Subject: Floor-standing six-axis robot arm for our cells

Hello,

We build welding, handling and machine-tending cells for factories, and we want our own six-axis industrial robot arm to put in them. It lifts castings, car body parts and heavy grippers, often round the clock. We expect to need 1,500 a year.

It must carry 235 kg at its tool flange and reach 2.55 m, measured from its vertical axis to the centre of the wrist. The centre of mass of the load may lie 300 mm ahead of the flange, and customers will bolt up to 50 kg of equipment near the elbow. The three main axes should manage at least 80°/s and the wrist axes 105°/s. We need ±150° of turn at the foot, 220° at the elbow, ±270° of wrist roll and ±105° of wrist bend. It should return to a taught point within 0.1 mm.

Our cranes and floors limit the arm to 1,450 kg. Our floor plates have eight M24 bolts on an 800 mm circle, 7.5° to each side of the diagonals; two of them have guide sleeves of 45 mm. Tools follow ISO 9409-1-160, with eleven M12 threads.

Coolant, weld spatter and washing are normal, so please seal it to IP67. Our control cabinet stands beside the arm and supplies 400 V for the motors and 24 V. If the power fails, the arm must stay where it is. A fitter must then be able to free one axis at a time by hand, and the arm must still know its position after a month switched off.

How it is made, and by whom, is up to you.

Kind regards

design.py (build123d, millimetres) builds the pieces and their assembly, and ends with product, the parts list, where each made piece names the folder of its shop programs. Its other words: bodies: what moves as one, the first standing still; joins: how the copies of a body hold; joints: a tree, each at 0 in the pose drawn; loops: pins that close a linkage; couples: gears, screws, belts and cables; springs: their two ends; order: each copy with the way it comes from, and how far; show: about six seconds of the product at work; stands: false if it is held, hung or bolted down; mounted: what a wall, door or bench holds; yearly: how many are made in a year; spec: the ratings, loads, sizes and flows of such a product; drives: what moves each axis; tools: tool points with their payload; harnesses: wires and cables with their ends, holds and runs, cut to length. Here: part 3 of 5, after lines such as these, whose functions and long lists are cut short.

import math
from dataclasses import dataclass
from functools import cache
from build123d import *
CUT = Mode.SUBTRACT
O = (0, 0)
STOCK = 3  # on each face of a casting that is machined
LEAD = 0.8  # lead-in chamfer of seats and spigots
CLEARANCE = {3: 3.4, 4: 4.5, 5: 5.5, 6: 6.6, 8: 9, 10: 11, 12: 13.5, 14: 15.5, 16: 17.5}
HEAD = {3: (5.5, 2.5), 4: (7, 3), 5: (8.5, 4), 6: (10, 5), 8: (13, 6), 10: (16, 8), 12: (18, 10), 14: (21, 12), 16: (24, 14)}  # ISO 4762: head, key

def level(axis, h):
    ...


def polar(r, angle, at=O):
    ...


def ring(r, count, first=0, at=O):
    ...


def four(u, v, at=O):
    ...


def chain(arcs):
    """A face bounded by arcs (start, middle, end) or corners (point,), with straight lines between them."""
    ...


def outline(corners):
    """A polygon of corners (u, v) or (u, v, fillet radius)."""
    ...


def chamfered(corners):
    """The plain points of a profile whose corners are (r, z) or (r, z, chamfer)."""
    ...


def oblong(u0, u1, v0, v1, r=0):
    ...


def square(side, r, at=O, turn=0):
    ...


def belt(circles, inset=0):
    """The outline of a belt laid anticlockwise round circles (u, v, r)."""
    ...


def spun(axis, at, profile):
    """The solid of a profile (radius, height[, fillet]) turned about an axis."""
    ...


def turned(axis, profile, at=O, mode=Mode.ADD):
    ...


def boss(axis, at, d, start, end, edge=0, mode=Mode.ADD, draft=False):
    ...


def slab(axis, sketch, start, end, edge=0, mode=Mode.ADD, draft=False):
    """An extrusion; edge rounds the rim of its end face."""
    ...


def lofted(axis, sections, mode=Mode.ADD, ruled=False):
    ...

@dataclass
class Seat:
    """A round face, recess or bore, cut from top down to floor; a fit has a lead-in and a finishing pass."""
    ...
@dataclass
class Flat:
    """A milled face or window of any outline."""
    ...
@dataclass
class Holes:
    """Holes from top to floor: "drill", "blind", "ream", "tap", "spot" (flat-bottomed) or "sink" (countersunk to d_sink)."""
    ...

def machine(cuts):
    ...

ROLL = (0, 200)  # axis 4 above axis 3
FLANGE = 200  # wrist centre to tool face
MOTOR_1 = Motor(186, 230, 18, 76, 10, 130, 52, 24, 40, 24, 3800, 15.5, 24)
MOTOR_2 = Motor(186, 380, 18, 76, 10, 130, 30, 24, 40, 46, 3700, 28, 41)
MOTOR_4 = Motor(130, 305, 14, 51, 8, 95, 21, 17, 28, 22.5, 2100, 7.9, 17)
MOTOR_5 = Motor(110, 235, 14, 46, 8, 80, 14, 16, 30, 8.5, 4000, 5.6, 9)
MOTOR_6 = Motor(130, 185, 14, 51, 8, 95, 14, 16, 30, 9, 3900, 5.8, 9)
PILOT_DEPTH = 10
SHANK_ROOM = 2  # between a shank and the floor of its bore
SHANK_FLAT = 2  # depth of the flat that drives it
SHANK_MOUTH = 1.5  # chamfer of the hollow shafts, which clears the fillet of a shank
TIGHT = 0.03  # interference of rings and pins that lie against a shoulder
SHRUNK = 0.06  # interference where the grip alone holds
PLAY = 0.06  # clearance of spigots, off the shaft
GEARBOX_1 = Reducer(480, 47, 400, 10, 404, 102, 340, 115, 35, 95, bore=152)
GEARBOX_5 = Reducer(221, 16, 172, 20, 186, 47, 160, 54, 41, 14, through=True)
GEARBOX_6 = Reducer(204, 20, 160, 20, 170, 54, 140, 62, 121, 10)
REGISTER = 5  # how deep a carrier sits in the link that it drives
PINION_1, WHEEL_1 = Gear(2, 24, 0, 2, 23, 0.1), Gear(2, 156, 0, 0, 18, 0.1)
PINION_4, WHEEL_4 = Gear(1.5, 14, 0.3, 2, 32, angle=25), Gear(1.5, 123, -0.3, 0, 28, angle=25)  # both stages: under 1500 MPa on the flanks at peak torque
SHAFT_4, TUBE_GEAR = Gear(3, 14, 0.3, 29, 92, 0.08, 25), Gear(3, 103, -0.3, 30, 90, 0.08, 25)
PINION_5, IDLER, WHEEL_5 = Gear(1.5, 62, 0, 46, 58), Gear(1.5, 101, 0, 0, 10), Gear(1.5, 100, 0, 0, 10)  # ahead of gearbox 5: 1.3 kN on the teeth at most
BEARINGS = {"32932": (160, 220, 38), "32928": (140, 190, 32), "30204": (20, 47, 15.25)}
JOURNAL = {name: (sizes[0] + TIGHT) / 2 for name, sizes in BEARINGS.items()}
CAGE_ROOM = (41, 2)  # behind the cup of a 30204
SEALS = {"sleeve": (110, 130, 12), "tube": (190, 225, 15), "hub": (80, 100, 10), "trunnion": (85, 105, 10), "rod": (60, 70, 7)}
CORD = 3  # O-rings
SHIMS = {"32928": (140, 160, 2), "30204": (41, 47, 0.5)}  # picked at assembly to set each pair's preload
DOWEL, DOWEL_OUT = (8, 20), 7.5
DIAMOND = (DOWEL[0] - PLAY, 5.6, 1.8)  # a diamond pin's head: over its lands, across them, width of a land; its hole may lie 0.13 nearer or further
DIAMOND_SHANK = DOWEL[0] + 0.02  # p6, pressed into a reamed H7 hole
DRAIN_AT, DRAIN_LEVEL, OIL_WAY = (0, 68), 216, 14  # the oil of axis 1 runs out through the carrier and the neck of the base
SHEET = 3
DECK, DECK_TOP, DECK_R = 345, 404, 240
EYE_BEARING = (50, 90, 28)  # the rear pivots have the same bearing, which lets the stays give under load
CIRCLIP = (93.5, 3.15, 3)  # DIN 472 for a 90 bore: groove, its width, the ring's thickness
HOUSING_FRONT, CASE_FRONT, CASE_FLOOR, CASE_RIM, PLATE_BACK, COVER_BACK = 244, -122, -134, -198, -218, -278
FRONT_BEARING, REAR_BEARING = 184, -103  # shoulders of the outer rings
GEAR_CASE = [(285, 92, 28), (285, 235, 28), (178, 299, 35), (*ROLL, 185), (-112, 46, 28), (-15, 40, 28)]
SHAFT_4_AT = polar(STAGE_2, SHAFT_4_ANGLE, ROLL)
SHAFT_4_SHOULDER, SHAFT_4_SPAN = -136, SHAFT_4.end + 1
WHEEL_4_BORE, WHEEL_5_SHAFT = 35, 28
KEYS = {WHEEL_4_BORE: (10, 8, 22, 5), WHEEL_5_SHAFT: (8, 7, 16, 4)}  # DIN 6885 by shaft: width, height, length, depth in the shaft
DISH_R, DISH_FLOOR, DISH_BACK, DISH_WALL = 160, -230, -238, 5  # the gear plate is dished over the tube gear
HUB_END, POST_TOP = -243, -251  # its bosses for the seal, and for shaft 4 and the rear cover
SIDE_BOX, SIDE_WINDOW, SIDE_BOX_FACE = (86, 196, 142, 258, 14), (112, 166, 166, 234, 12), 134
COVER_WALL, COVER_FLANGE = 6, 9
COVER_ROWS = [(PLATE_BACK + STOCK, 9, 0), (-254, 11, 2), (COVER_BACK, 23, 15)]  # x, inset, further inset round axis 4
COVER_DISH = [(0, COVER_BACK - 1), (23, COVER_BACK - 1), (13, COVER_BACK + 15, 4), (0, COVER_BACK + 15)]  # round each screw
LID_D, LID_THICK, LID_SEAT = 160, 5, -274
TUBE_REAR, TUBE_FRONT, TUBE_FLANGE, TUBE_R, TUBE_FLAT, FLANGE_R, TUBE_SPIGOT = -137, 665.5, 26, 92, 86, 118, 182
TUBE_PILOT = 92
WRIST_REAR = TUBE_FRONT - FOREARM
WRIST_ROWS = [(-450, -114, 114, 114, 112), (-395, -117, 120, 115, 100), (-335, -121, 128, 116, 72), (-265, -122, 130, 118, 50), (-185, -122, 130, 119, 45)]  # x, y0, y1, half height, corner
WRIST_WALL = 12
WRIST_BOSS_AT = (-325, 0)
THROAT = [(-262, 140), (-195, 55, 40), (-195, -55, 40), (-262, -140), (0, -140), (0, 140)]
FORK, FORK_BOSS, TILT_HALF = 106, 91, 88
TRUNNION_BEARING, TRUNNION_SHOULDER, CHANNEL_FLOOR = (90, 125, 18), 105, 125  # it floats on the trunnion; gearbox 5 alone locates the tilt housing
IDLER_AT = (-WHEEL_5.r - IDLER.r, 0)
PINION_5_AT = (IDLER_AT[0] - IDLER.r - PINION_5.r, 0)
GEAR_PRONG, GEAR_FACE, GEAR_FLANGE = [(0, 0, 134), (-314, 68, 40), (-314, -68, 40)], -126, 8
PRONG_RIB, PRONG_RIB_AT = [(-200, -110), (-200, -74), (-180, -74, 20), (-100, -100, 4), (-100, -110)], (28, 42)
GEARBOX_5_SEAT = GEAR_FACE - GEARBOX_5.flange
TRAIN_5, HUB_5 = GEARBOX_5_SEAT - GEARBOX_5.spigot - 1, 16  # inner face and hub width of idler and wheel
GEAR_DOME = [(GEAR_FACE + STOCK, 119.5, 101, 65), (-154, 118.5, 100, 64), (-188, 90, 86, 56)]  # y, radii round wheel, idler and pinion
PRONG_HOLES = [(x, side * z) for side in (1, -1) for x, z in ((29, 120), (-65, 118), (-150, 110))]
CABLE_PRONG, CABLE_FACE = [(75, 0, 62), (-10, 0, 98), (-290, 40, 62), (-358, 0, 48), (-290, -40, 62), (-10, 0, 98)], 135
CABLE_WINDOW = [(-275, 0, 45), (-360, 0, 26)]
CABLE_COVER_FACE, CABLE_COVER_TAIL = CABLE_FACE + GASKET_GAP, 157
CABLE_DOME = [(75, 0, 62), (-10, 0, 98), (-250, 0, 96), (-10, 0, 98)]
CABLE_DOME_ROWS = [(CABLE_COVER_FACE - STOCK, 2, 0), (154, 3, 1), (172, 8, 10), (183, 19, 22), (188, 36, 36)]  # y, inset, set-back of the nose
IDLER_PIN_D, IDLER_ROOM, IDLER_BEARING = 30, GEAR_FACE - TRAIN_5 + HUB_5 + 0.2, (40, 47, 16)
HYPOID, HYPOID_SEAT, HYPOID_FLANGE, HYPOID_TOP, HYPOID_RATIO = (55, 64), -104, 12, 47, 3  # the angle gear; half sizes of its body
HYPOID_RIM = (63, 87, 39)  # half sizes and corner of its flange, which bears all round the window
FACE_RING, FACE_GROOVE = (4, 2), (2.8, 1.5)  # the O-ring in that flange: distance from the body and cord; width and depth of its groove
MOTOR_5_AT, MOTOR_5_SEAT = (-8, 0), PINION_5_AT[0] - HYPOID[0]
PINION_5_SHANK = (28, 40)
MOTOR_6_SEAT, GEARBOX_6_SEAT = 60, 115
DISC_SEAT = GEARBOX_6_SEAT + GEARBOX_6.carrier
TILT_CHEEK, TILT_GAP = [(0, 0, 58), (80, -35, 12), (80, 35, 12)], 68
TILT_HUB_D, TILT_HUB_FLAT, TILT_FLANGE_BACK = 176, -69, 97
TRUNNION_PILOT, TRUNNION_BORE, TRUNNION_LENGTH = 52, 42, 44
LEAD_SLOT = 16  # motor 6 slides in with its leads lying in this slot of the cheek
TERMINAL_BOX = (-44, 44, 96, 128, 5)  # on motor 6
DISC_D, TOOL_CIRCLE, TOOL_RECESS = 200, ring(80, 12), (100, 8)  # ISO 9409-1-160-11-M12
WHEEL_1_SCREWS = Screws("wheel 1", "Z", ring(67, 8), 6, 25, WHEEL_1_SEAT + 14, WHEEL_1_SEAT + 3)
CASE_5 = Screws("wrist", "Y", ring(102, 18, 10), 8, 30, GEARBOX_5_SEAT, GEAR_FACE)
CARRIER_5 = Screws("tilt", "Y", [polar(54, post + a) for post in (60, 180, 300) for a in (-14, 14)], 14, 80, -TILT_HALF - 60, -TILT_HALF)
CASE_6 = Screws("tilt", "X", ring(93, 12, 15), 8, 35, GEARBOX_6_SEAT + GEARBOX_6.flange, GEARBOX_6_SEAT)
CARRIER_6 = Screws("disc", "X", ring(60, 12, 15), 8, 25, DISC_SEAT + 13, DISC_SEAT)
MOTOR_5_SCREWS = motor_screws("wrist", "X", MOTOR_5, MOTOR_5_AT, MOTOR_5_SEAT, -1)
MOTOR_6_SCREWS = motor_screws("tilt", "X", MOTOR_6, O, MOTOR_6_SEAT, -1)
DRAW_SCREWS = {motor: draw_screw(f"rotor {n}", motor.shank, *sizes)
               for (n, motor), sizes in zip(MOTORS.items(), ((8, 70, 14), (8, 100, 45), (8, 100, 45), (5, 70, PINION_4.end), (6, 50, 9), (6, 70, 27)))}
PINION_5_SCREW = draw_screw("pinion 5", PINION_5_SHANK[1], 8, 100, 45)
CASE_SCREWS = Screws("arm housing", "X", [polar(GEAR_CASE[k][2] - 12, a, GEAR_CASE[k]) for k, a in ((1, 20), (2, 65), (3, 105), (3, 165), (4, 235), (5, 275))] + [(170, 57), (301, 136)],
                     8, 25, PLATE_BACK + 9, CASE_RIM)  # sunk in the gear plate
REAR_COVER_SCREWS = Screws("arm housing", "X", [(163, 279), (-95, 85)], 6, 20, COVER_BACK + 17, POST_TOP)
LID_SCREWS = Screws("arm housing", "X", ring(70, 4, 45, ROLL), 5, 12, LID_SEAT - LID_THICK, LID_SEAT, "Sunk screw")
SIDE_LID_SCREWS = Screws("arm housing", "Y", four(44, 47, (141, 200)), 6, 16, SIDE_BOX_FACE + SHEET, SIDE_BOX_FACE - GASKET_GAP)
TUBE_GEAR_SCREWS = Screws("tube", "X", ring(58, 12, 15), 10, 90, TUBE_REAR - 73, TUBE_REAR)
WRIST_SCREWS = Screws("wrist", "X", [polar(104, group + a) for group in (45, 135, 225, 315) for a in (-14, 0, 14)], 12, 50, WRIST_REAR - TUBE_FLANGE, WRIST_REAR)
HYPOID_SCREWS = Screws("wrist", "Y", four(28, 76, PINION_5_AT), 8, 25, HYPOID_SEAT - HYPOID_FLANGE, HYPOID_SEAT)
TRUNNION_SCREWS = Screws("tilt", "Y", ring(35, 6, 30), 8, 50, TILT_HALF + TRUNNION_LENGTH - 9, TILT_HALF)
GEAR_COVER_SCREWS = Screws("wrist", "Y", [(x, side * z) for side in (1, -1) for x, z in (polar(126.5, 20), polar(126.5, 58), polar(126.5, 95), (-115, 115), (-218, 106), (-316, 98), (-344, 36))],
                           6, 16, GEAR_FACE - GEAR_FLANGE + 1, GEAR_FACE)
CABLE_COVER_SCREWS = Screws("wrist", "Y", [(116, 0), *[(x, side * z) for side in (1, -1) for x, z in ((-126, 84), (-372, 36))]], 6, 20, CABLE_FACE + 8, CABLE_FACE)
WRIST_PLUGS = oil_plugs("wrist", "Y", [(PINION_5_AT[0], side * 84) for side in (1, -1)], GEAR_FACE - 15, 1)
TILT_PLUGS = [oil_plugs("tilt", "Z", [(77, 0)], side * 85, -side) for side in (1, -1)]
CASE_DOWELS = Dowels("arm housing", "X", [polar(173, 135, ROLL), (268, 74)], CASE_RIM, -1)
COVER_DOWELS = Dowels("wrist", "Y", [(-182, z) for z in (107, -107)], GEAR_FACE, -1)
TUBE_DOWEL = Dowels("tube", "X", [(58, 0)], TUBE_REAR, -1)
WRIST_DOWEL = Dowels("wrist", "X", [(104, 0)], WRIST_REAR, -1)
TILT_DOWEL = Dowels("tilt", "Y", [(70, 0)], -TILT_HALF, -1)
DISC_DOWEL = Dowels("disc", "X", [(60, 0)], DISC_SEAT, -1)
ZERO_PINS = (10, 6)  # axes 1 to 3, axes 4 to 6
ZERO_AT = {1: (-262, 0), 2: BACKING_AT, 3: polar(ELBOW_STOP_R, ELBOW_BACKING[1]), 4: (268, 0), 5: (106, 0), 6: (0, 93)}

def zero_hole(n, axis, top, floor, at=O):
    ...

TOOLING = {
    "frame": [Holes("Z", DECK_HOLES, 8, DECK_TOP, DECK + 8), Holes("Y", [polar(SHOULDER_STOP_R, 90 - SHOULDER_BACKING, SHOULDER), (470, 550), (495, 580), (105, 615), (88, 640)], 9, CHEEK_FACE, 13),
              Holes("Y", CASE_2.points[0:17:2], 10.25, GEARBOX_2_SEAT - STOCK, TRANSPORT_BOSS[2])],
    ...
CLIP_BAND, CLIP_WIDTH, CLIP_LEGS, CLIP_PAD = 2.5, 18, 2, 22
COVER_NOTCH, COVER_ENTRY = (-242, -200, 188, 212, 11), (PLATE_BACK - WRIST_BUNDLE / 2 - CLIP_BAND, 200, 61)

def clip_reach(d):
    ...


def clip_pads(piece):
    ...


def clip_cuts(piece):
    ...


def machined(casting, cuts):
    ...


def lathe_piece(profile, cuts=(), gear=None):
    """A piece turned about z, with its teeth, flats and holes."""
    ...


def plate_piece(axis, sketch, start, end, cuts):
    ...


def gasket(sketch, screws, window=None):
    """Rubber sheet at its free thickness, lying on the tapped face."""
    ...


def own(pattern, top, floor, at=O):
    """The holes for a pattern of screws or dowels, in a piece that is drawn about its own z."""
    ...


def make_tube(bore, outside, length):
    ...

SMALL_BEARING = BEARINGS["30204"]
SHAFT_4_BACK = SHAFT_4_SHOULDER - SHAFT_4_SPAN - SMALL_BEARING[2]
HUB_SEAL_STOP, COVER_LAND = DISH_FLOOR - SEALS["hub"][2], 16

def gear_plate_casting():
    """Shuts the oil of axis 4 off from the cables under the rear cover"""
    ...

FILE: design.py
GEAR_PLATE_CUTS = [
    Flat("X", belt(GEAR_CASE, -2), CASE_RIM + STOCK, CASE_RIM), Seat("X", ROLL, SEALS["hub"][1], DISH_FLOOR, HUB_SEAL_STOP, fit=True),
    Seat("X", SHAFT_4_AT, SMALL_BEARING[1] - TIGHT, DISH_FLOOR, SHAFT_4_BACK - SHIMS["30204"][2], fit=True), Seat("X", SHAFT_4_AT, CAGE_ROOM[0], SHAFT_4_BACK, SHAFT_4_BACK - CAGE_ROOM[1]),
    Flat("X", belt(GEAR_CASE, -6) - belt(GEAR_CASE, COVER_LAND + 1), PLATE_BACK - STOCK, PLATE_BACK), Holes("X", REAR_COVER_SCREWS.points, 22, POST_TOP - STOCK, POST_TOP, "spot"),
    CASE_DOWELS.holes(), CASE_SCREWS.counterbored(PLATE_BACK), CASE_SCREWS.through(), REAR_COVER_SCREWS.tapped(), *clip_cuts("gear plate"),
]


def make_gear_plate():
    return machined(gear_plate_casting(), GEAR_PLATE_CUTS)


def rear_dome(inset, more):
    return belt([(*c[:2], c[2] - more * (c[:2] == ROLL)) for c in GEAR_CASE], inset)

@cache
def rear_cover_casting():
    with BuildPart() as room:
        lofted("X", [(x + rise, rear_dome(inset + wall, more)) for (x, inset, more), rise, wall in zip(COVER_ROWS, (1, 2, COVER_WALL), (COVER_WALL, COVER_WALL, 4))], ruled=True)
        turned("X", [(0, COVER_BACK), (30, COVER_BACK), (19, COVER_BACK + 21), (11, COVER_BACK + 25), (10, POST_TOP + STOCK), (0, POST_TOP + STOCK)], REAR_COVER_SCREWS.points, CUT)
    with BuildPart() as cover:
        slab("X", belt(GEAR_CASE, 1), PLATE_BACK + STOCK, PLATE_BACK - COVER_FLANGE, 3, draft=True)
        lofted("X", [(x, rear_dome(inset, more)) for x, inset, more in COVER_ROWS], ruled=True)
        fillet([edge for edge in cover.edges() if any(abs(edge.center().X - x) < 0.01 for x, *_ in COVER_ROWS[1:])], 10)
        add(room.part, mode=CUT)
        turned("X", COVER_DISH, REAR_COVER_SCREWS.points, CUT)
        boss("X", ROLL, LID_D + 16, COVER_BACK + 2, LID_SEAT + 8, 3)
        boss("X", ROLL, LID_D - 40, COVER_BACK - 5, PLATE_BACK, mode=CUT)
        slab("Z", oblong(*COVER_NOTCH), COVER_ENTRY[2] - 30, COVER_ENTRY[2] + 40, mode=CUT)
    return cover.part


REAR_COVER_CUTS = [
    Flat("X", belt(GEAR_CASE, -2), PLATE_BACK + STOCK, PLATE_BACK), Holes("X", REAR_COVER_SCREWS.points, 24, POST_TOP + STOCK, POST_TOP, "spot"), Seat("X", ROLL, LID_D + 6, COVER_BACK, LID_SEAT),
    REAR_COVER_SCREWS.counterbored(REAR_COVER_SCREWS.head - 2), REAR_COVER_SCREWS.through(), LID_SCREWS.tapped(LID_SEAT + 10),
]


def make_rear_cover():
    return machined(rear_cover_casting(), REAR_COVER_CUTS)


ROUND_LID_CUTS = [own(LID_SCREWS, LID_THICK, 0, ROLL)]


def make_round_lid():
    return plate_piece("Z", Face(Wire.make_circle(LID_D / 2)), 0, LID_THICK, ROUND_LID_CUTS)


def make_side_lid():
    return plate_piece("Y", oblong(*SIDE_BOX), SIDE_BOX_FACE, SIDE_BOX_FACE + SHEET, [SIDE_LID_SCREWS.through()])


SIDE_GASKET = gasket(oblong(*SIDE_BOX), SIDE_LID_SCREWS, oblong(*SIDE_WINDOW))


def make_side_gasket():
    return plate_piece(*SIDE_GASKET)


# ---------------------------------------------------------------- Gears
def teeth(gear):
    """The ring of involute teeth, the first on +x."""
    angle = math.radians(gear.angle)
    base, root = gear.r * math.cos(angle), gear.tip - 2.25 * gear.module
    thick = gear.module * (math.pi / 2 + 2 * gear.shift * math.tan(angle)) - gear.backlash

    def half(r):
        roll = math.acos(min(base / r, 1))
        return math.degrees(thick / (2 * gear.r) + math.tan(angle) - angle - math.tan(roll) + roll)

    low, arcs = max(base, root), []
    spans = [(0, 0.12, 0.3), (0.3, 0.65, 1)] if gear.teeth < 30 else [(0, 0.5, 1)]  # the arcs of a flank, as shares of its height
    for k in range(gear.teeth):
        for side in (-1, 1):
            flank = [tuple(Vector(*polar(r, 360 * k / gear.teeth + side * half(r))) for f in span[::-side] for r in [low + f * (gear.tip - low)]) for span in spans[::-side]]
            foot = [(Vector(*polar(root, 360 * k / gear.teeth + side * half(low))),)] * (root < base)
            arcs += foot + flank if side < 0 else flank + foot
    return Face(chain(arcs).outer_wire(), [Wire.make_circle(gear.rim)])


def shank_profile(d, length):
    r = (d + TIGHT) / 2
    return [(0, -length), (r - LEAD, -length), (r, LEAD - length), (r, 0)]


def pinion_profile(gear, shank_d, shank):
    """The shank runs into its shoulder with a fillet; a pinion too small for a shoulder stops on the floor of the bore."""
    neck = min(gear.rim, shank_d / 2 + 6)
    head = chamfered([(neck, gear.start), (gear.tip, gear.start), (gear.tip, gear.end, 0.3), (0, gear.end)])
    if neck < shank_d / 2 + SHANK_MOUTH:
        return shank_profile(shank_d, shank + SHANK_ROOM) + head
    *foot, corner = shank_profile(shank_d, shank)
    return [*foot, (*corner, 1.2), (neck, 0), *head]


def shank_flat(shank_d, shank):
    return [Flat("X", oblong(-20, 20, -shank - 12, -4), shank_d / 2 + 1, shank_d / 2 - SHANK_FLAT)]


def draw_hole(screw, end):
    return [screw.counterbored(end)] * (end > screw.head) + [screw.through()]


def pinion(gear, shank_d, shank, screw):
    """Turned profile, flat and screw hole."""
    return pinion_profile(gear, shank_d, shank), shank_flat(shank_d, shank), draw_hole(screw, gear.end)


PINION_1_BLANK, PINION_1_FLAT, PINION_1_HOLE = pinion(PINION_1, MOTOR_1.bore, MOTOR_1.shank, DRAW_SCREWS[MOTOR_1])
PINION_4_BLANK, PINION_4_FLAT, PINION_4_HOLE = pinion(PINION_4, MOTOR_4.bore, MOTOR_4.shank, DRAW_SCREWS[MOTOR_4])
PINION_5_BLANK, PINION_5_FLAT, PINION_5_HOLE = pinion(PINION_5, *PINION_5_SHANK, PINION_5_SCREW)


def make_pinion_1():
    return lathe_piece(PINION_1_BLANK, PINION_1_FLAT + PINION_1_HOLE, PINION_1)


def make_pinion_4():
    return lathe_piece(PINION_4_BLANK, PINION_4_FLAT + PINION_4_HOLE, PINION_4)


def make_pinion_5():
    return lathe_piece(PINION_5_BLANK, PINION_5_FLAT + PINION_5_HOLE, PINION_5)


INPUT_1 = (118, 150)  # the hollow input shaft of gearbox 1
WHEEL_1_BLANK = chamfered([(59, 3), (INPUT_1[1] / 2, 3), (INPUT_1[1] / 2, 0, LEAD), (WHEEL_1.tip, 0, 0.3), (WHEEL_1.tip, WHEEL_1.end, 0.3), (140, WHEEL_1.end), (134, 14), (59, 14)])
WHEEL_1_CUTS = [own(WHEEL_1_SCREWS, 14, 3)]


def make_wheel_1():
    return lathe_piece(WHEEL_1_BLANK, WHEEL_1_CUTS, WHEEL_1)


WHEEL_4_BLANK = chamfered([(WHEEL_4_BORE / 2, 0, LEAD), (WHEEL_4.tip, 0, 0.3), (WHEEL_4.tip, WHEEL_4.end, 0.3), (WHEEL_4_BORE / 2, WHEEL_4.end, LEAD)])
WHEEL_4_AT, KEY_4_AT = SHAFT_4.start - WHEEL_4.end, SHAFT_4.start - WHEEL_4.end / 2


def key_floor(d):
    return d / 2 - KEYS[d][3]


def keyway_top(d):
    return key_floor(d) + KEYS[d][1] + 0.3


def key_outline(d):
    width, _, length, _ = KEYS[d]
    return belt([(0, side * (length - width) / 2, width / 2) for side in (-1, 1)])


def keyway(d, length):
    return [Flat("Z", oblong(0, keyway_top(d), -KEYS[d][0] / 2, KEYS[d][0] / 2), 0, length)]


def key_seat(d, z):
    return [Flat("X", key_outline(d).translate((0, z)), d / 2 + 1, key_floor(d), fit=True)]


def make_wheel_4():
    return lathe_piece(WHEEL_4_BLANK, keyway(WHEEL_4_BORE, WHEEL_4.end), WHEEL_4)


SHAFT_4_BLANK = chamfered([(0, -13), (JOURNAL["30204"], -13, LEAD), (JOURNAL["30204"], 0), (14, 0), (14, WHEEL_4_AT), ((WHEEL_4_BORE + SHRUNK) / 2, WHEEL_4_AT, LEAD),
                           ((WHEEL_4_BORE + SHRUNK) / 2, SHAFT_4.start), (SHAFT_4.tip, SHAFT_4.start), (SHAFT_4.tip, SHAFT_4.end, 0.3), (14, SHAFT_4.end), (14, SHAFT_4_SPAN),
                           (JOURNAL["30204"], SHAFT_4_SPAN), (JOURNAL["30204"], SHAFT_4_SPAN + 13, LEAD), (0, SHAFT_4_SPAN + 13)])
SHAFT_4_CUTS = key_seat(WHEEL_4_BORE, KEY_4_AT)


def make_shaft_4():
    return lathe_piece(SHAFT_4_BLANK, SHAFT_4_CUTS, SHAFT_4)


TUBE_GEAR_HUB, TUBE_GEAR_END, TUBE_GEAR_HEADS = 78, TUBE_REAR - HUB_END + 1, TUBE_REAR - TUBE_GEAR_SCREWS.head  # wheel 4 runs beside the hub
TUBE_GEAR_BLANK = chamfered([(33, -6, 2), ((TUBE_PILOT - PLAY) / 2, -6, LEAD), ((TUBE_PILOT - PLAY) / 2, 0), (TUBE_GEAR_HUB, 0), (TUBE_GEAR_HUB, TUBE_GEAR.start), (TUBE_GEAR.tip, TUBE_GEAR.start, 0.3),
                             (TUBE_GEAR.tip, TUBE_GEAR.end, 0.3), (SEALS["hub"][0] / 2, TUBE_GEAR.end), (SEALS["hub"][0] / 2, TUBE_GEAR_END, 1.5), (33, TUBE_GEAR_END, 3)])
TUBE_GEAR_CUTS = [Holes("Z", TUBE_GEAR_SCREWS.points, 18, TUBE_GEAR.end, TUBE_GEAR_HEADS, "spot"), own(TUBE_GEAR_SCREWS, TUBE_GEAR_HEADS, 0), own(TUBE_DOWEL, 0, DOWEL_OUT)]


def tube_gear_hollows():
    """They are forged into both faces, and leave a web between hub and rim."""
    section = [(85, -5, 0), (91, 1, 0), (93, 19, 8), (133, 19, 8), (135, 1, 0), (141, -5, 0)]  # radius, depth, fillet
    return [spun("Z", O, [(r, face + side * depth, edge) for r, depth, edge in section]) for face, side in ((TUBE_GEAR.start, 1), (TUBE_GEAR.end, -1))]


def make_tube_gear():
    with BuildPart() as gear:
        add(lathe_piece(TUBE_GEAR_BLANK, TUBE_GEAR_CUTS, TUBE_GEAR))
        add(tube_gear_hollows(), mode=CUT)
    return gear.part


def hub_profile(gear, bore):
    return chamfered([(bore / 2, 0, LEAD), (gear.tip, 0, 0.3), (gear.tip, gear.end, 0.3), (bore / 2 + 12, gear.end), (bore / 2 + 9, HUB_5), (bore / 2, HUB_5, LEAD)])


IDLER_BORE, WHEEL_5_BORE = IDLER_BEARING[1] - SHRUNK, WHEEL_5_SHAFT - TIGHT
IDLER_BLANK, WHEEL_5_BLANK = hub_profile(IDLER, IDLER_BORE), hub_profile(WHEEL_5, WHEEL_5_BORE)
WHEEL_5_CUTS = [Holes("Z", CARRIER_5.points, HEAD[CARRIER_5.m][0] + 2, WHEEL_5.end, 0)]  # the screws of the carrier go in through these


def make_idler():
    return lathe_piece(IDLER_BLANK, gear=IDLER)


def make_wheel_5():
    return lathe_piece(WHEEL_5_BLANK, keyway(WHEEL_5_SHAFT, HUB_5) + WHEEL_5_CUTS, WHEEL_5)


IDLER_RACE, IDLER_COLLAR = IDLER_BEARING[0] - 0.04, IDLER_ROOM - HUB_5 - 0.4
IDLER_PIN = chamfered([(0, -18), ((IDLER_PIN_D + TIGHT) / 2, -18, LEAD), ((IDLER_PIN_D + TIGHT) / 2, 0), (27, 0), (27, IDLER_COLLAR), (IDLER_RACE / 2, IDLER_COLLAR), (IDLER_RACE / 2, IDLER_ROOM, 0.5),
                       ((IDLER_PIN_D - PLAY) / 2, IDLER_ROOM), ((IDLER_PIN_D - PLAY) / 2, IDLER_ROOM + 5, LEAD), (0, IDLER_ROOM + 5)])


def make_idler_pin():
    return lathe_piece(IDLER_PIN)


# ---------------------------------------------------------------- Tube and wrist
TUBE_COLLAR = FRONT_BEARING + BEARINGS["32932"][2]
FLANGE_BACK = TUBE_FRONT - TUBE_FLANGE
TUBE_JOURNALS = chamfered([(TUBE_PILOT / 2, TUBE_REAR), (JOURNAL["32928"], TUBE_REAR, 1), (JOURNAL["32928"], -98), (74, -90), (74, 172),
                           (JOURNAL["32932"], 180), (JOURNAL["32932"], TUBE_COLLAR), (95, TUBE_COLLAR, 1.5), (95, 252)])
TUBE_NOSE = chamfered([(TUBE_R + 2, FLANGE_BACK), (FLANGE_R, FLANGE_BACK), (FLANGE_R, TUBE_FRONT, 1), ((TUBE_SPIGOT - PLAY) / 2, TUBE_FRONT), ((TUBE_SPIGOT - PLAY) / 2, TUBE_FRONT + 5, LEAD), (78, TUBE_FRONT + 5)])
TUBE_SHANK = [(TUBE_R, 262), (TUBE_R, FLANGE_BACK - 9), (TUBE_R + 2, FLANGE_BACK - STOCK)]
TUBE_CORE = [(78, 330), (62, 230), (62, -60), (42, -95)]
TUBE_MOUTH = [(42, TUBE_REAR + 8), (TUBE_PILOT / 2, TUBE_REAR + 8)]
TUBE_CUTS = [
    Holes("Z", TUBE_GEAR_SCREWS.points, 10, TUBE_REAR, TUBE_REAR + 21, "tap"), own(TUBE_DOWEL, TUBE_REAR, TUBE_DOWEL.seats().floor),
    own(WRIST_SCREWS, TUBE_FRONT, FLANGE_BACK), own(WRIST_DOWEL, TUBE_FRONT, TUBE_FRONT - DOWEL_OUT), Holes("Y", [ZERO_AT[4][::-1]], ZERO_PINS[1], -TUBE_R, 10 - TUBE_R, "ream"),
]


def tube_body(profile):
    with BuildPart() as tube:
        turned("Z", profile)
        for side in (1, -1):
            slab("X", outline([(side * 100, 262), (side * TUBE_FLAT, 290), (side * TUBE_FLAT, 612), (side * 100, 634)]), -60, 60, mode=CUT)
            boss("Y", [(0, 340), (-16, 570), (16, 570)], 20, side * 82, side * (TUBE_R - 1), 3)
    return tube.part


def make_arm_tube():
    return machined(tube_body(TUBE_JOURNALS + TUBE_SHANK + TUBE_NOSE + TUBE_CORE + TUBE_MOUTH), TUBE_CUTS)


@cache
def wrist_housing_casting():
    w = WRIST_WALL
    with BuildPart() as room:
        lofted("X", [(WRIST_REAR - 10, square(172, 85)), (-440, square(172, 85)), (-395, oblong(-100, 107, -102, 102, 88)), (-340, oblong(-82, 115, -103, 103, 62)), (-207, oblong(-82, 117, -106, 106, 40))], ruled=True)
        slab("Y", outline([(x - w - 2 * (abs(z) > 100), z, *r) for x, z, *r in THROAT]), -200, 200, mode=CUT)
    with BuildPart() as wrist:
        lofted("X", [(x, oblong(y0, y1, -half, half, r)) for x, y0, y1, half, r in WRIST_ROWS])
        boss("X", O, 2 * FLANGE_R, WRIST_REAR - STOCK, -440, 3)
        slab("Y", outline(THROAT), -200, 200, mode=CUT)
        slab("Y", belt(GEAR_PRONG), GEAR_FACE - STOCK, -FORK, 4)
        slab("Y", belt(CABLE_PRONG), CABLE_FACE + STOCK, FORK, 12)
        boss("Y", O, 168, 110, FORK_BOSS, 5)
        for side in (1, -1):
            slab("Z", outline(PRONG_RIB), *(side * z for z in PRONG_RIB_AT))
            boss("Z", WRIST_BOSS_AT, 18, side * 110, side * 121, 2, draft=True)
        boss("Y", IDLER_AT, 66, -110, -97, 5)
        slab("Y", oblong(-348, -246, -101, 101, 34), -112, -55)
        add(room.part, mode=CUT)
        slab("Y", belt([(0, 0, 72), (-275, 0, 66)]), CABLE_FACE + 10, CHANNEL_FLOOR, 4, mode=CUT)
        boss("Y", PRONG_HOLES, 15, GEAR_FACE - STOCK, GEAR_FACE + 8, mode=CUT)
        slab("Y", belt(CABLE_WINDOW), 90, CABLE_FACE + 10, mode=CUT)
        slab("Y", hypoid_outline(-STOCK), -140, -70, mode=CUT)
        slab("Y", hypoid_flange(1 - STOCK), -140, HYPOID_SEAT - STOCK, mode=CUT)
        boss("Y", O, GEARBOX_5.body_d - 2 * STOCK, -80, -150, mode=CUT)
        boss("Y", O, SEALS["trunnion"][1] - 2 * STOCK - 2, 80, 150, mode=CUT)
        clip_pads("wrist")
    return wrist.part


def hypoid_outline(grow=0, sizes=(*HYPOID, 12)):
    u, v, r = (size + grow for size in sizes)
    return oblong(-u, u, -v, v, r).translate(PINION_5_AT)


def hypoid_flange(grow=0):
    return hypoid_outline(grow, HYPOID_RIM)


FORK_SEATS = [Seat("Y", O, GEARBOX_5.body_d, GEAR_FACE, 1 - FORK, fit=True), Seat("Y", O, TRUNNION_BEARING[1] - TIGHT, CHANNEL_FLOOR, TRUNNION_SHOULDER, fit=True)]
TRUNNION_SEAL_STOP = TRUNNION_SHOULDER - SEALS["trunnion"][2] - 1
WRIST_HOUSING_CUTS = [
    Flat("Y", belt(GEAR_PRONG, -2), GEAR_FACE - STOCK, GEAR_FACE),
    Seat("Y", IDLER_AT, IDLER_PIN_D, GEAR_FACE, GEAR_FACE + 19, fit=True),
    Flat("Y", hypoid_flange(1), GEAR_FACE, HYPOID_SEAT), Flat("Y", hypoid_outline(PLAY / 2), HYPOID_SEAT, -74, fit=True),
    Flat("Y", belt(CABLE_PRONG, -2), CABLE_FACE + STOCK, CABLE_FACE),
    *FORK_SEATS, Seat("Y", O, 117, TRUNNION_SHOULDER, TRUNNION_SHOULDER - 1), Seat("Y", O, SEALS["trunnion"][1], TRUNNION_SHOULDER - 1, TRUNNION_SEAL_STOP, fit=True),
    Seat("X", O, 2 * FLANGE_R + 6, WRIST_REAR - STOCK, WRIST_REAR), Seat("X", O, TUBE_SPIGOT, WRIST_REAR, WRIST_REAR + 6, fit=True),
    COVER_DOWELS.seats(), WRIST_DOWEL.seats(), zero_hole(5, "Y", CABLE_FACE, FORK), CASE_5.tapped(3 - FORK),
    WRIST_SCREWS.tapped(), HYPOID_SCREWS.tapped(), GEAR_COVER_SCREWS.tapped(), CABLE_COVER_SCREWS.tapped(), *clip_cuts("wrist"),
]


def make_wrist_housing():
    return machined(wrist_housing_casting(), WRIST_HOUSING_CUTS + TOOLING["wrist"])


IDLER_STOP = GEAR_FACE - IDLER_ROOM  # the cover's boss keeps the idler on its pin


def gear_dome(radii, inset=0):
    wheel, idler, pinion = ((*at, r) for at, r in zip((O, IDLER_AT, PINION_5_AT), radii))
    return belt([wheel, idler, pinion, idler], inset)


@cache
def gear_cover_casting():
    with BuildPart() as cover:
        slab("Y", belt(GEAR_PRONG), GEAR_FACE + STOCK, GEAR_FACE - GEAR_FLANGE, 2, draft=True)
        lofted("Y", [(y, gear_dome(radii)) for y, *radii in GEAR_DOME], ruled=True)
        fillet([edge for edge in cover.edges() if any(abs(edge.center().Y - y) < 0.01 for y, *_ in GEAR_DOME[1:])], 8)
        boss("Y", WRIST_PLUGS.points, 38, GEAR_FACE, WRIST_PLUGS.head - 1, 2, draft=True)
        lofted("Y", [(y + rise, gear_dome(radii, wall)) for (y, *radii), rise, wall in zip(GEAR_DOME, (1, 2, COVER_WALL), (COVER_WALL, COVER_WALL, 4))], CUT, ruled=True)
        boss("Y", IDLER_AT, 56, GEAR_DOME[-1][0] + 3, IDLER_STOP + STOCK)
    return cover.part


GEAR_COVER_CUTS = [
    Flat("Y", belt(GEAR_PRONG, -3), GEAR_FACE + STOCK, GEAR_FACE),
    Seat("Y", IDLER_AT, 62, IDLER_STOP + STOCK, IDLER_STOP), Seat("Y", IDLER_AT, IDLER_PIN_D, IDLER_STOP, IDLER_STOP - 5.3, fit=True), COVER_DOWELS.holes(),
    GEAR_COVER_SCREWS.counterbored(GEAR_FACE - GEAR_FLANGE), GEAR_COVER_SCREWS.through(), WRIST_PLUGS.counterbored(WRIST_PLUGS.head - 1), WRIST_PLUGS.tapped(GEAR_FACE + 4),
]


def make_gear_cover():
    return machined(gear_cover_casting(), GEAR_COVER_CUTS)


def cable_dome(inset, back):
    nose, *rest = CABLE_DOME
    return belt([(nose[0] - back, *nose[1:]), *rest], inset)


@cache
def cable_cover_casting():
    with BuildPart() as room:
        slab("Y", belt(CABLE_PRONG, COVER_WALL + 1), CABLE_FACE - 10, CABLE_COVER_TAIL - COVER_WALL, 6)
        lofted("Y", [(y - COVER_WALL, cable_dome(inset + COVER_WALL + 1 - k, back)) for k, (y, inset, back) in enumerate(CABLE_DOME_ROWS)])
        boss("Y", CABLE_COVER_SCREWS.points, 32, 120, 210, mode=CUT)
    with BuildPart() as cover:
        slab("Y", belt(CABLE_PRONG), CABLE_COVER_FACE - STOCK, CABLE_COVER_TAIL, 12, draft=True)
        lofted("Y", [(y, cable_dome(inset, back)) for y, inset, back in CABLE_DOME_ROWS])
        for x, z in CABLE_COVER_SCREWS.points[1::2]:  # open bays for the screws at the sides
            slab("Y", belt([(x, z, 9), (x, 1.4 * z, 17)]), 200, CABLE_COVER_SCREWS.head + 2, mode=CUT, draft=True)
        add(room.part, mode=CUT)
    return cover.part


CABLE_COVER_CUTS = [Flat("Y", belt(CABLE_PRONG, -3), CABLE_COVER_FACE - STOCK, CABLE_COVER_FACE), CABLE_COVER_SCREWS.counterbored(CABLE_DOME_ROWS[-1][0]), CABLE_COVER_SCREWS.through()]


def make_cable_cover():
    return machined(cable_cover_casting(), CABLE_COVER_CUTS)


def wrist_gasket_outline():
    with BuildSketch() as window:
        add(belt(CABLE_PRONG, COVER_WALL + 2))
        with Locations(*CABLE_COVER_SCREWS.points):
            Circle(16, mode=CUT)
    return Face(belt(CABLE_PRONG, 0.5).outer_wire(), [window.face().outer_wire()])


WRIST_GASKET = gasket(wrist_gasket_outline(), CABLE_COVER_SCREWS)


def make_wrist_gasket():
    return plate_piece(*WRIST_GASKET)


@cache
def tilt_housing_casting():
    with BuildPart() as tilt:
        turned("X", [(0, MOTOR_6_SEAT - STOCK), (86, MOTOR_6_SEAT - STOCK), (88, TILT_FLANGE_BACK, 4), (102, TILT_FLANGE_BACK + 1, 4), (102, GEARBOX_6_SEAT + STOCK), (0, GEARBOX_6_SEAT + STOCK)])
        slab("Y", belt(TILT_CHEEK), TILT_GAP, TILT_HALF - 2)
        boss("Y", O, 108, TILT_GAP + 2, TILT_HALF + STOCK)
        slab("Y", oblong(-70, 0, -LEAD_SLOT / 2, LEAD_SLOT / 2, 6), TILT_GAP, TILT_HALF + STOCK, mode=CUT)
        boss("Y", O, TILT_HUB_D, -TILT_HALF - REGISTER - STOCK, -TILT_GAP, 4)
        slab("X", oblong(-110, 0, -100, 100), TILT_HUB_FLAT, -TILT_HUB_D, mode=CUT)
        boss("Y", O, GEARBOX_5.carrier_d - 2 * STOCK, -110, -TILT_HALF - STOCK, mode=CUT)
        boss("X", O, GEARBOX_6.spigot_d - 2 * STOCK, 130, 88, 4, mode=CUT)
        boss("X", O, MOTOR_6.pilot - 2 * STOCK, 40, 100, mode=CUT)
    return tilt.part


TILT_HOUSING_CUTS = [
    Seat("X", O, 210, GEARBOX_6_SEAT + STOCK, GEARBOX_6_SEAT), Seat("X", O, GEARBOX_6.spigot_d, GEARBOX_6_SEAT, GEARBOX_6_SEAT - GEARBOX_6.spigot - 1, fit=True),
    Flat("X", oblong(-66.5, 66.5, -100, 100, 11), MOTOR_6_SEAT - STOCK, MOTOR_6_SEAT), Seat("X", O, MOTOR_6.pilot, MOTOR_6_SEAT, MOTOR_6_SEAT + PILOT_DEPTH + 1, fit=True),
    Seat("Y", O, TILT_HUB_D + 4, -TILT_HALF - REGISTER - STOCK, -TILT_HALF - REGISTER), Seat("Y", O, GEARBOX_5.carrier_d, -TILT_HALF - REGISTER, -TILT_HALF, fit=True),
    Seat("Y", O, 114, TILT_HALF + STOCK, TILT_HALF), Seat("Y", O, TRUNNION_PILOT, TILT_HALF, TILT_GAP - 1, fit=True),
    CASE_6.tapped(TILT_FLANGE_BACK - 3), MOTOR_6_SCREWS.tapped(), CARRIER_5.tapped(4 - TILT_GAP), TILT_DOWEL.seats(), TRUNNION_SCREWS.tapped(TILT_GAP - 4),
    zero_hole(5, "Y", 102, 92), zero_hole(6, "X", GEARBOX_6_SEAT, GEARBOX_6_SEAT - 10),
    *[cut for side, plug in zip((1, -1), TILT_PLUGS) for cut in (plug.counterbored(side * 92), plug.tapped(), Holes("Z", plug.points, 8, plug.head, side * 42))],
]


def make_tilt_housing():
    return machined(tilt_housing_casting(), TILT_HOUSING_CUTS + TOOLING["tilt"])


TRUNNION_JOURNAL, TRUNNION_LAND, TRUNNION_STEP = TRUNNION_BEARING[0] - 0.02, SEALS["trunnion"][0], TRUNNION_SHOULDER - TILT_HALF
TRUNNION_COLLAR = TRUNNION_STEP + TRUNNION_BEARING[2] + 1
TRUNNION = chamfered([(TRUNNION_BORE / 2, -6, 1.5), ((TRUNNION_PILOT - PLAY) / 2, -6, LEAD), ((TRUNNION_PILOT - PLAY) / 2, 0), (TRUNNION_LAND / 2, 0, 1.5), (TRUNNION_LAND / 2, TRUNNION_STEP),
                      (TRUNNION_JOURNAL / 2, TRUNNION_STEP, LEAD), (TRUNNION_JOURNAL / 2, TRUNNION_COLLAR), (49, TRUNNION_COLLAR), (49, TRUNNION_LENGTH, 2), (TRUNNION_BORE / 2, TRUNNION_LENGTH, 3)])
TRUNNION_HEADS = TRUNNION_SCREWS.head - TILT_HALF
TRUNNION_CUTS = [Holes("Z", TRUNNION_SCREWS.points, 14, TRUNNION_LENGTH, TRUNNION_HEADS, "spot"), own(TRUNNION_SCREWS, TRUNNION_HEADS, 0)]


def make_trunnion():
    return lathe_piece(TRUNNION, TRUNNION_CUTS)


DISC_FACE = FLANGE - DISC_SEAT
TOOL_DISC = chamfered([(0, 0), (GEARBOX_6.carrier_d / 2, 0), (GEARBOX_6.carrier_d / 2, -REGISTER, LEAD), (DISC_D / 2, -REGISTER, 1), (DISC_D / 2, DISC_FACE, 1),
                       (TOOL_RECESS[0] / 2, DISC_FACE, LEAD), (TOOL_RECESS[0] / 2, DISC_FACE - TOOL_RECESS[1]), (0, DISC_FACE - TOOL_RECESS[1])])
TOOL_DISC_CUTS = [
    Holes("Z", CARRIER_6.points, 15, DISC_FACE, 13, "spot"), own(CARRIER_6, 13, 0), own(DISC_DOWEL, 0, DOWEL[1] - DOWEL_OUT), zero_hole(6, "Z", DISC_FACE, -REGISTER),
    Holes("Z", TOOL_CIRCLE[1:], 12, DISC_FACE, -REGISTER - 4, "tap"), Holes("Z", TOOL_CIRCLE[:1], 12, DISC_FACE, -REGISTER, "ream"),
]


def make_tool_disc():
    return lathe_piece(TOOL_DISC, TOOL_DISC_CUTS)


# ---------------------------------------------------------------- Bought units
def ring_groove(r, z):
    """The points of an O-ring's groove on a spigot, with z rising."""
    return [(r, z - 2.1), (r - 0.8 * CORD, z - 2.1), (r - 0.8 * CORD, z + 2.1), (r, z + 2.1)]


def motor_sockets(motor):
    """Mouth and way out of the power and the resolver socket, in the motor's own frame."""
    if motor in (MOTOR_5, MOTOR_6):
        z = MOTOR_6_SEAT if motor is MOTOR_6 else 30
        return [((motor.side / 2 + 2, v, z), (1, 0, 0)) for v in (-7, 7)]
    return [((motor.side / 2 + abs(v), v, motor.length - 62), (0, 0, -1)) for v in (-26 if motor is MOTOR_2 else -19, 19)]


def make_motor_stator(motor):
    """Flange face on z = 0, body above; the rear cap covers brake and resolver."""
    h, b, groove, r, cap = motor.side / 2, motor.bolt, motor.bolt - 1.4 * motor.m, (motor.pilot - PLAY) / 2, motor.length - 42
    shaft, drum, shield = motor.bore / 2 + 8, 0.26 * motor.side, 68 if motor.side > 150 else 45
    ribs = [tuple(Vector(u, v).rotate(Axis.Z, a))[:2] + (2,) for a in range(0, 360, 90) for u, v in ((h, groove - 6), (h - 5, groove), (b, groove), (groove, b), (groove, h - 5), (groove - 6, h))]
    with BuildPart() as stator:
        slab("Z", square(motor.side, h - b), 0, motor.flange)
        for start, end in ((motor.flange, shield - 1), (shield, cap - 1), (cap, motor.length - 8)):
            slab("Z", outline(ribs), start, end)
        boss("Z", O, motor.side - 6, shield - 1, cap)
        turned("Z", [(0, cap), (h - 1, cap), (h - 1, motor.length - 6, 2), (0.22 * motor.side, motor.length), (12, motor.length), (12, motor.length - 1), (0, motor.length - 1)])
        if motor is MOTOR_6:
            slab("Y", oblong(*TERMINAL_BOX), h - 12, h + 22, 3)
        if motor is MOTOR_1:  # blanked cable entry
            boss("X", (0, motor.length - 36), 48, 4 - h, -h - 4, 2)
        turned("Z", [(0, -PILOT_DEPTH), (r - LEAD, -PILOT_DEPTH), (r, LEAD - PILOT_DEPTH), *ring_groove(r, -5), (r, 0), (0, 0)])
        for (x, y, z), out in motor_sockets(motor):
            if out[0]:
                slab("X", oblong(y - 7, y + 7, z - 12, z + 12), h - 2, x)
            else:
                boss("X", (y, z + 38), 26, h - 2, x)
                boss("Z", (x, y), 2 * abs(y) - 10, z, z + 54, 8)
        turned("Z", [(0, -PILOT_DEPTH), (shaft, -PILOT_DEPTH), (shaft, 24), (drum + 1, 24), (drum + 1, cap - 12), (shaft, cap - 12), (shaft, motor.length - 14), (0, motor.length - 14)], mode=CUT)
        machine([Holes("Z", four(b, b), CLEARANCE[motor.m], motor.flange, 0)])
    return stator.part


def shaft_thread(screw, mouth, inward):
    """The tapped hole for a draw screw, in a shaft whose bore runs that way along z."""
    return Holes("Z", [O], screw.m, mouth - inward * screw.joint, mouth - inward * screw.tapped().floor, "tap")


def rotor_thread(motor):
    return shaft_thread(DRAW_SCREWS[motor], -motor.stub, 1)

def flatted_bore(d, start, thread):
    """A bore with the flat that drives a shank; the flat begins 5 inside the mouth."""
    end = thread.top
    inward = math.copysign(5, end - start)
    turned("Z", [(0, start), (d / 2 + SHANK_MOUTH, start), (d / 2, start + math.copysign(SHANK_MOUTH, inward)), (d / 2, start + inward), (0, start + inward)], mode=CUT)
    slab("Z", Face(Wire.make_circle(d / 2)) - oblong(d / 2 - SHANK_FLAT + 0.02, d, -d, d), start + inward, end, mode=CUT)
    machine([thread])


def make_motor_rotor(motor):
    shaft, drum, cap = motor.bore / 2 + 7.97, 0.26 * motor.side, motor.length - 42
    with BuildPart() as rotor:
        turned("Z", [(0, -motor.stub), (shaft, -motor.stub), (shaft, 24.1), (drum, 24.1), (drum, cap - 40), (shaft, cap - 40), (shaft, cap - 20),  # magnets
                     (drum, cap - 20), (drum, cap - 12.1), (shaft, cap - 12.1), (shaft, motor.length - 16), (0, motor.length - 16)])  # brake disc, resolver
        flatted_bore(motor.bore, -motor.stub, rotor_thread(motor))
    return rotor.part


def reducer_levels(box):
    """Along a cycloidal reducer: spur stage, hold flange, discs, output flange."""
    hold, output = (20, 36) if box.carrier_d > 200 else (14, 20)
    return -box.spigot, 14 - box.spigot, 14 + hold - box.spigot, box.carrier - output


def reducer_radii(box):
    """Pin ring, crank circle, crank shaft, sun gear."""
    return 0.46 * box.carrier_d, (0.335 if box.bore else 0.27) * box.carrier_d, 0.04 * box.carrier_d, INPUT_1[1] / 2 if box.bore else 0.1 * box.carrier_d


def reducer_posts(box, grow=0):
    """The three posts of the carrier, which pass through the discs."""
    if box.through:
        return [belt([(*p, 10.5 + grow) for p in CARRIER_5.points[k:k + 2]]) for k in (0, 2, 4)]
    return [Face(Wire.make_circle(0.065 * box.carrier_d + grow)).translate(p) for p in ring(reducer_radii(box)[1], 3, 60)]


def carrier_holes(box, screws, at=O):
    if box.through:
        return own(screws, box.carrier, reducer_levels(box)[1], at)
    return Holes("Z", [(u - at[0], v - at[1]) for u, v in screws.points], screws.m, box.carrier, box.carrier - abs(screws.tapped().floor - screws.joint), "tap")


def make_reducer_case(box, screws, at=O):
    """Mounting face on z = 0, spigot below, output above."""
    z0, _, z2, z3 = reducer_levels(box)
    pins, r, body, bore = reducer_radii(box)[0], (box.spigot_d - PLAY) / 2, (box.body_d - PLAY) / 2, box.carrier_d / 2
    lower, upper = ([], ring_groove(body, box.flange + 5)) if box.through else (ring_groove(r, -5), [])
    with BuildPart() as case:
        turned("Z", [(bore, z0), (r - LEAD, z0), (r, z0 + LEAD), *lower, (r, 0), (box.flange_d / 2, 0), (box.flange_d / 2, box.flange, 1), (body, box.flange), *upper,
                     (body, box.body, 2), (bore, box.body), (bore, z3 - 0.05), (pins, z3 - 0.05), (pins, z2 + 0.05), (bore, z2 + 0.05)])
        boss("Z", ring(pins, 40), 0.024 * box.carrier_d, z2 + 1, z3 - 1)
        machine([own(screws, box.flange, 0, at)] + [zero_hole(6, "Z", box.flange, 0)] * (box is GEARBOX_6))
    return case.part


def make_reducer_carrier(box, screws, at=O, dowel=None):
    _, z1, z2, z3 = reducer_levels(box)
    _, cranks, crank, _ = reducer_radii(box)
    with BuildPart() as carrier:
        boss("Z", O, box.carrier_d - PLAY, z1, z2)
        for post in reducer_posts(box):
            slab("Z", post, z2, z3)
        boss("Z", O, box.carrier_d - PLAY, z3, box.carrier, LEAD)
        boss("Z", ring(cranks, 3), 2 * crank, z1, z3 + 3, mode=CUT)
        if box.bore:
            turned("Z", [(0, z1), (INPUT_1[1] / 2, z1), (INPUT_1[1] / 2, z1 + 6), (80, z1 + 6), (80, z1 + 14), (INPUT_1[1] / 2, z1 + 14), (INPUT_1[1] / 2, z2 + 1), (57, z2 + 1), (57, box.carrier), (0, box.carrier)], mode=CUT)
            boss("Z", (DRAIN_AT[0], -DRAIN_AT[1]), OIL_WAY, z3, box.carrier, mode=CUT)
        if box.through:
            turned("Z", [(0, z1), *input_journals(box.carrier, 0.03)], mode=CUT)  # open at the output face, where an anvil backs the shaft
        machine([carrier_holes(box, screws, at)] + ([own(dowel, box.carrier, box.carrier - DOWEL_OUT)] if dowel else []))
    return carrier.part


def make_reducer_disc(box):
    """A cycloidal disc, drawn in the middle of its orbit"""
    _, _, z2, z3 = reducer_levels(box)
    pins, cranks, crank, _ = reducer_radii(box)
    tip, thick = pins - 0.012 * box.carrier_d - 0.5, (z3 - z2) / 2 - 0.5
    with BuildPart() as disc:
        slab("Z", chain([tuple(Vector(*polar(tip - 0.012 * box.carrier_d * abs(f), (k + 0.42 * f) * 360 / 39)) for f in (-1, 0, 1)) for k in range(39)]), 0, thick)
        boss("Z", ring(cranks, 3), 2 * crank, 0, thick, mode=CUT)
        for post in reducer_posts(box, 0.01 * box.carrier_d):
            slab("Z", post, 0, thick, mode=CUT)
        boss("Z", O, box.bore or 0.2 * box.carrier_d, 0, thick, mode=CUT)
    return disc.part


def make_reducer_crank(box):
    z0, z1, _, z3 = reducer_levels(box)
    _, cranks, crank, sun = reducer_radii(box)
    return lathe_piece([(0, z0 + 1), (cranks - sun - 0.5, z0 + 1), (cranks - sun - 0.5, z1 - 1), (crank, z1 - 1), (crank, z3 + 3), (0, z3 + 3)])


def motor_input(motor, head):
    return lathe_piece(shank_profile(motor.bore, motor.shank) + head, shank_flat(motor.bore, motor.shank) + draw_hole(DRAW_SCREWS[motor], head[-1][1]))


def make_reducer_input(box, motor, reach):
    """The sun gear with its shank; z = 0 is the end of the motor's shaft, and the motor's flange lies reach from the case's."""
    end, sun, neck = reach - motor.stub + reducer_levels(box)[1] - 1, reducer_radii(box)[3], motor.bore / 2 + 4
    return motor_input(motor, [(neck, 0), (neck, end - 12), (sun, end - 12), (sun, end), (0, end)])


def input_journals(end, play=0):
    """Where the input shaft of gearbox 5 runs in the two flanges of its carrier; the ball bearings there are left out"""
    z1 = reducer_levels(GEARBOX_5)[1]
    return [(10 + play, z1), (10 + play, z1 + 4 - play), (15 + play, z1 + 4 - play), (15 + play, z1 + 10 + play), (10 + play, z1 + 10 + play), (10 + play, end), (0, end)]


KEY_5_AT = TRAIN_5 - HUB_5 / 2 - GEARBOX_5_SEAT


def make_shaft_input():
    z0, z1, _, z3 = reducer_levels(GEARBOX_5)
    sun, end, r = reducer_radii(GEARBOX_5)[3], KEY_5_AT - HUB_5 / 2 - 1, WHEEL_5_SHAFT / 2
    return lathe_piece(chamfered([(0, end), (r, end, LEAD), (r, z0 - 1), (sun, z0 - 1), (sun, z1 - 1), (10, z1 - 1), *input_journals(z3 + 10)[1:]]), key_seat(WHEEL_5_SHAFT, KEY_5_AT))


def make_hollow_input():
    z1, top, r = reducer_levels(GEARBOX_1)[1], DECK - WHEEL_1_SCREWS.joint, (INPUT_1[1] - PLAY) / 2
    return lathe_piece([(INPUT_1[0] / 2, top), (r, top), (r, z1 + 6.05), (79.97, z1 + 6.05), (79.97, z1 + 13.95), (r, z1 + 13.95), (r, z1 + 19), (INPUT_1[0] / 2, z1 + 19)], [INPUT_1_HOLES])


INPUT_1_HOLES = Holes("Z", WHEEL_1_SCREWS.points, 6, DECK - WHEEL_1_SCREWS.joint, DECK - WHEEL_1_SCREWS.tapped().floor, "tap")
HYPOID_OUT, HYPOID_THREAD = HYPOID_SEAT - HYPOID_FLANGE, shaft_thread(PINION_5_SCREW, 0, -1)


def make_hypoid_case():
    with BuildPart() as case:
        slab("Y", hypoid_outline(), HYPOID_SEAT, HYPOID_TOP)
        slab("Y", hypoid_flange(), HYPOID_SEAT, HYPOID_OUT)
        slab("Y", hypoid_outline(FACE_RING[0] + FACE_GROOVE[0] / 2) - hypoid_outline(FACE_RING[0] - FACE_GROOVE[0] / 2), HYPOID_SEAT, HYPOID_SEAT - FACE_GROOVE[1], mode=CUT)
        turned("Y", [(0, HYPOID_OUT), (22.5, HYPOID_OUT), (22.5, -40), (42, -40), (42, 14), (22.5, 14), (22.5, 28), (0, 28)], PINION_5_AT, CUT)
        boss("X", MOTOR_5_AT, 36, MOTOR_5_SEAT, MOTOR_5_SEAT + 25, mode=CUT)
        machine([Seat("X", MOTOR_5_AT, MOTOR_5.pilot, MOTOR_5_SEAT, MOTOR_5_SEAT + PILOT_DEPTH + 1, fit=True), HYPOID_SCREWS.through(), MOTOR_5_SCREWS.tapped(), *clip_cuts("hypoid")])
    return case.part


def make_hypoid_output():
    """Hollow shaft and crown wheel; z = 0 is the shaft's mouth."""
    wheel, end = HYPOID_OUT + 39.95, HYPOID_OUT - 27.95
    with BuildPart() as shaft:
        turned("Z", [(0, 0), (22.47, 0), (22.47, wheel), (40, wheel), (40, wheel - 14), (25, wheel - 22), (22.47, wheel - 22), (22.47, end), (0, end)])
        flatted_bore(PINION_5_SHANK[0], 0, HYPOID_THREAD)
    return shaft.part


def make_hypoid_input():
    return motor_input(MOTOR_5, [(15.5, 0), (15.5, 3), (8.5, 16), (0, 16)])


def make_face_ring():
    """The O-ring as it lies in the angle gear's flange."""
    path = level("Y", HYPOID_SEAT - FACE_GROOVE[1] / 2) * hypoid_outline(FACE_RING[0]).outer_wire()
    with BuildPart() as o_ring:
        with BuildSketch(Plane(path @ 0, z_dir=path % 0)):
            Circle(FACE_RING[1] / 2)
        sweep(path=path)
    return o_ring.part


def make_bearing_cup(name):
    """Its back lies on z = 0."""
    bore, outside, width = BEARINGS[name]
    r, h = bore / 2, (outside - bore) / 2
    return lathe_piece([(r + 0.62 * h, 0), (r + h, 0, 1), (r + h, 0.79 * width), (r + 0.62 * h + 0.2 * 0.79 * width, 0.79 * width)])


def make_bearing_cone(name):
    """The inner ring, with its rollers drawn as one band; its back lies at the bearing's width."""
    bore, outside, width = BEARINGS[name]
    r, h = bore / 2, (outside - bore) / 2
    race = [(r + 0.62 * h + 0.2 * f * width - 0.04, f * width) for f in (0.18, 0.78)]
    return lathe_piece([(r, 0.08 * width), (r + 0.3 * h, 0.08 * width), (r + 0.3 * h, 0.22 * width), *race, (r + 0.45 * h, 0.84 * width), (r + 0.45 * h, width), (r, width, 1)])


def make_shim(name):
    bore, outside, thick = SHIMS[name]
    return make_tube(bore + 0.1, outside - 0.1, thick)


def make_dowel():
    return lathe_piece(chamfered([(0, 0), (DOWEL[0] / 2, 0, 0.8), (DOWEL[0] / 2, DOWEL[1], 0.8), (0, DOWEL[1])]))


def make_diamond_pin():
    """The head is relieved toward +x and -x, and bears on two lands."""
    (d, across, land), r = DIAMOND, DIAMOND_SHANK / 2
    with BuildPart() as pin:
        turned("Z", chamfered([(0, 0), (d / 2, 0, 0.8), (d / 2, DOWEL_OUT), (r, DOWEL_OUT), (r, DOWEL[1], 0.8), (0, DOWEL[1])]))
        for side in (1, -1):
            slab("Z", outline([(side * u, v) for u, v in ((across / 2, 0), (land / 2, d / 2), (r, r), (d, 0), (r, -r), (land / 2, -d / 2))]), 0, DOWEL_OUT, mode=CUT)
    return pin.part


def make_shaft_seal(name):
    """DIN 3760 A: the air side lies on z = 0."""
    bore, outside, w = SEALS[name]
    r, h = bore / 2, (outside - bore) / 2
    return lathe_piece([(r + a * h, b * w) for a, b in ((0.93, 0), (1, 0.1), (1, 1), (0.74, 1), (0.74, 0.28), (0.32, 0.28), (0.32, 0.92), (0.2, 0.92), (0, 0.72), (0.2, 0.28), (0.2, 0))])


def make_eye_bearing(outer):
    """One ring of the spherical roller bearing, about its middle."""
    bore, outside, width = EYE_BEARING
    edge, r = (outside / 2, 38.03) if outer else (bore / 2, 38)
    return lathe_piece([(edge, -width / 2), (r, -width / 2), (r + 3, 0, 40), (r, width / 2), (edge, width / 2)])


def make_o_ring(spigot):
    with BuildPart() as o_ring:
        Torus(spigot / 2 - 0.4 * CORD, CORD / 2)
    return o_ring.part


def make_key(d):
    return plate_piece("X", key_outline(d), 0, KEYS[d][1], [])


def make_circlip():
    """As it lies in its groove, the gap on +x."""
    r = CIRCLIP[0] / 2
    with BuildPart() as circlip:
        with BuildSketch():
            Circle(r)
            with Locations((2, 0)):
                Circle(r - 5.6, mode=CUT)
            with Locations(*[polar(r - 5.5, angle) for angle in (16, -16)]):
                Circle(4.5)
                Circle(1.75, mode=CUT)
            add(outline([O, polar(2 * r, -12), polar(2 * r, 12)]), mode=CUT)
        extrude(amount=CIRCLIP[2])
    return circlip.part


@cache
def make_screw(kind, m, length):
    tip = [(0, -length), (m / 2 - 0.1 * m, -length), (m / 2, 0.1 * m - length)]
    if kind == "Grease nipple":
        with BuildPart() as nipple:
            turned("Z", [*tip, (m / 2, 0), (m / 2, 3), (2.2, 5), (2.2, 6), (3.5, 8, 1), (2, 10.5), (0.8, 10.5), (0.8, 9.5), (0, 9.5)])
            slab("Z", outline(ring(3.5 / math.cos(math.pi / 6), 6)), 0, 3)
        return nipple.part
    if kind == "Sunk screw":
        head, key, top = [(m / 2, -0.62 * m), (1.12 * m, 0), (0, 0)], 0.6 * m, 0
    elif kind == "Shoulder screw":  # ISO 7379: the shoulder seats on z = 0
        tip = chamfered([(0, -13), (4, -13, 0.75), (4, -2.8), (3.125, -2.8), (3.125, 0)])
        head, key, top = [(4.7, 0), (5, 0.3), (5, 8), (4.7, 8), (4.7, 10), (8, 10), (8, 16.4), (7.4, 17), (0, 17)], 5, 17
    elif kind == "Oil plug":
        head, key, top = [(m / 2, 0), (12.5, 0), (12.5, 4), (0, 4)], 10, 4
    else:
        head, key, top = [(m / 2, 0), (HEAD[m][0] / 2, 0), (HEAD[m][0] / 2, 0.9 * m), (HEAD[m][0] / 2 - 0.1 * m, m), (0, m)], HEAD[m][1], m
    with BuildPart() as screw:
        turned("Z", tip + head)
        with BuildSketch(Plane.XY.offset(top)):
            RegularPolygon(key / 2, 6, major_radius=False)
        extrude(amount=-0.45 * m, mode=CUT)
    return screw.part


def make_clip(d):
    """A rubber-lined P-clip: its screw on z, the bundle along y."""
    with BuildPart() as clip:
        boss("Y", (clip_reach(d), d / 2 + CLIP_BAND), d + 2 * CLIP_BAND - 0.2, -CLIP_WIDTH / 2, CLIP_WIDTH / 2)
        slab("Z", outline([(-8, -7.5, 6), (clip_reach(d), -7.5), (clip_reach(d), 7.5), (-8, 7.5, 6)]), 0, CLIP_LEGS)
        boss("Y", (clip_reach(d), d / 2 + CLIP_BAND), d, -CLIP_WIDTH, CLIP_WIDTH, mode=CUT)
        boss("Z", O, 6.4, 0, CLIP_LEGS, mode=CUT)
    return clip.part
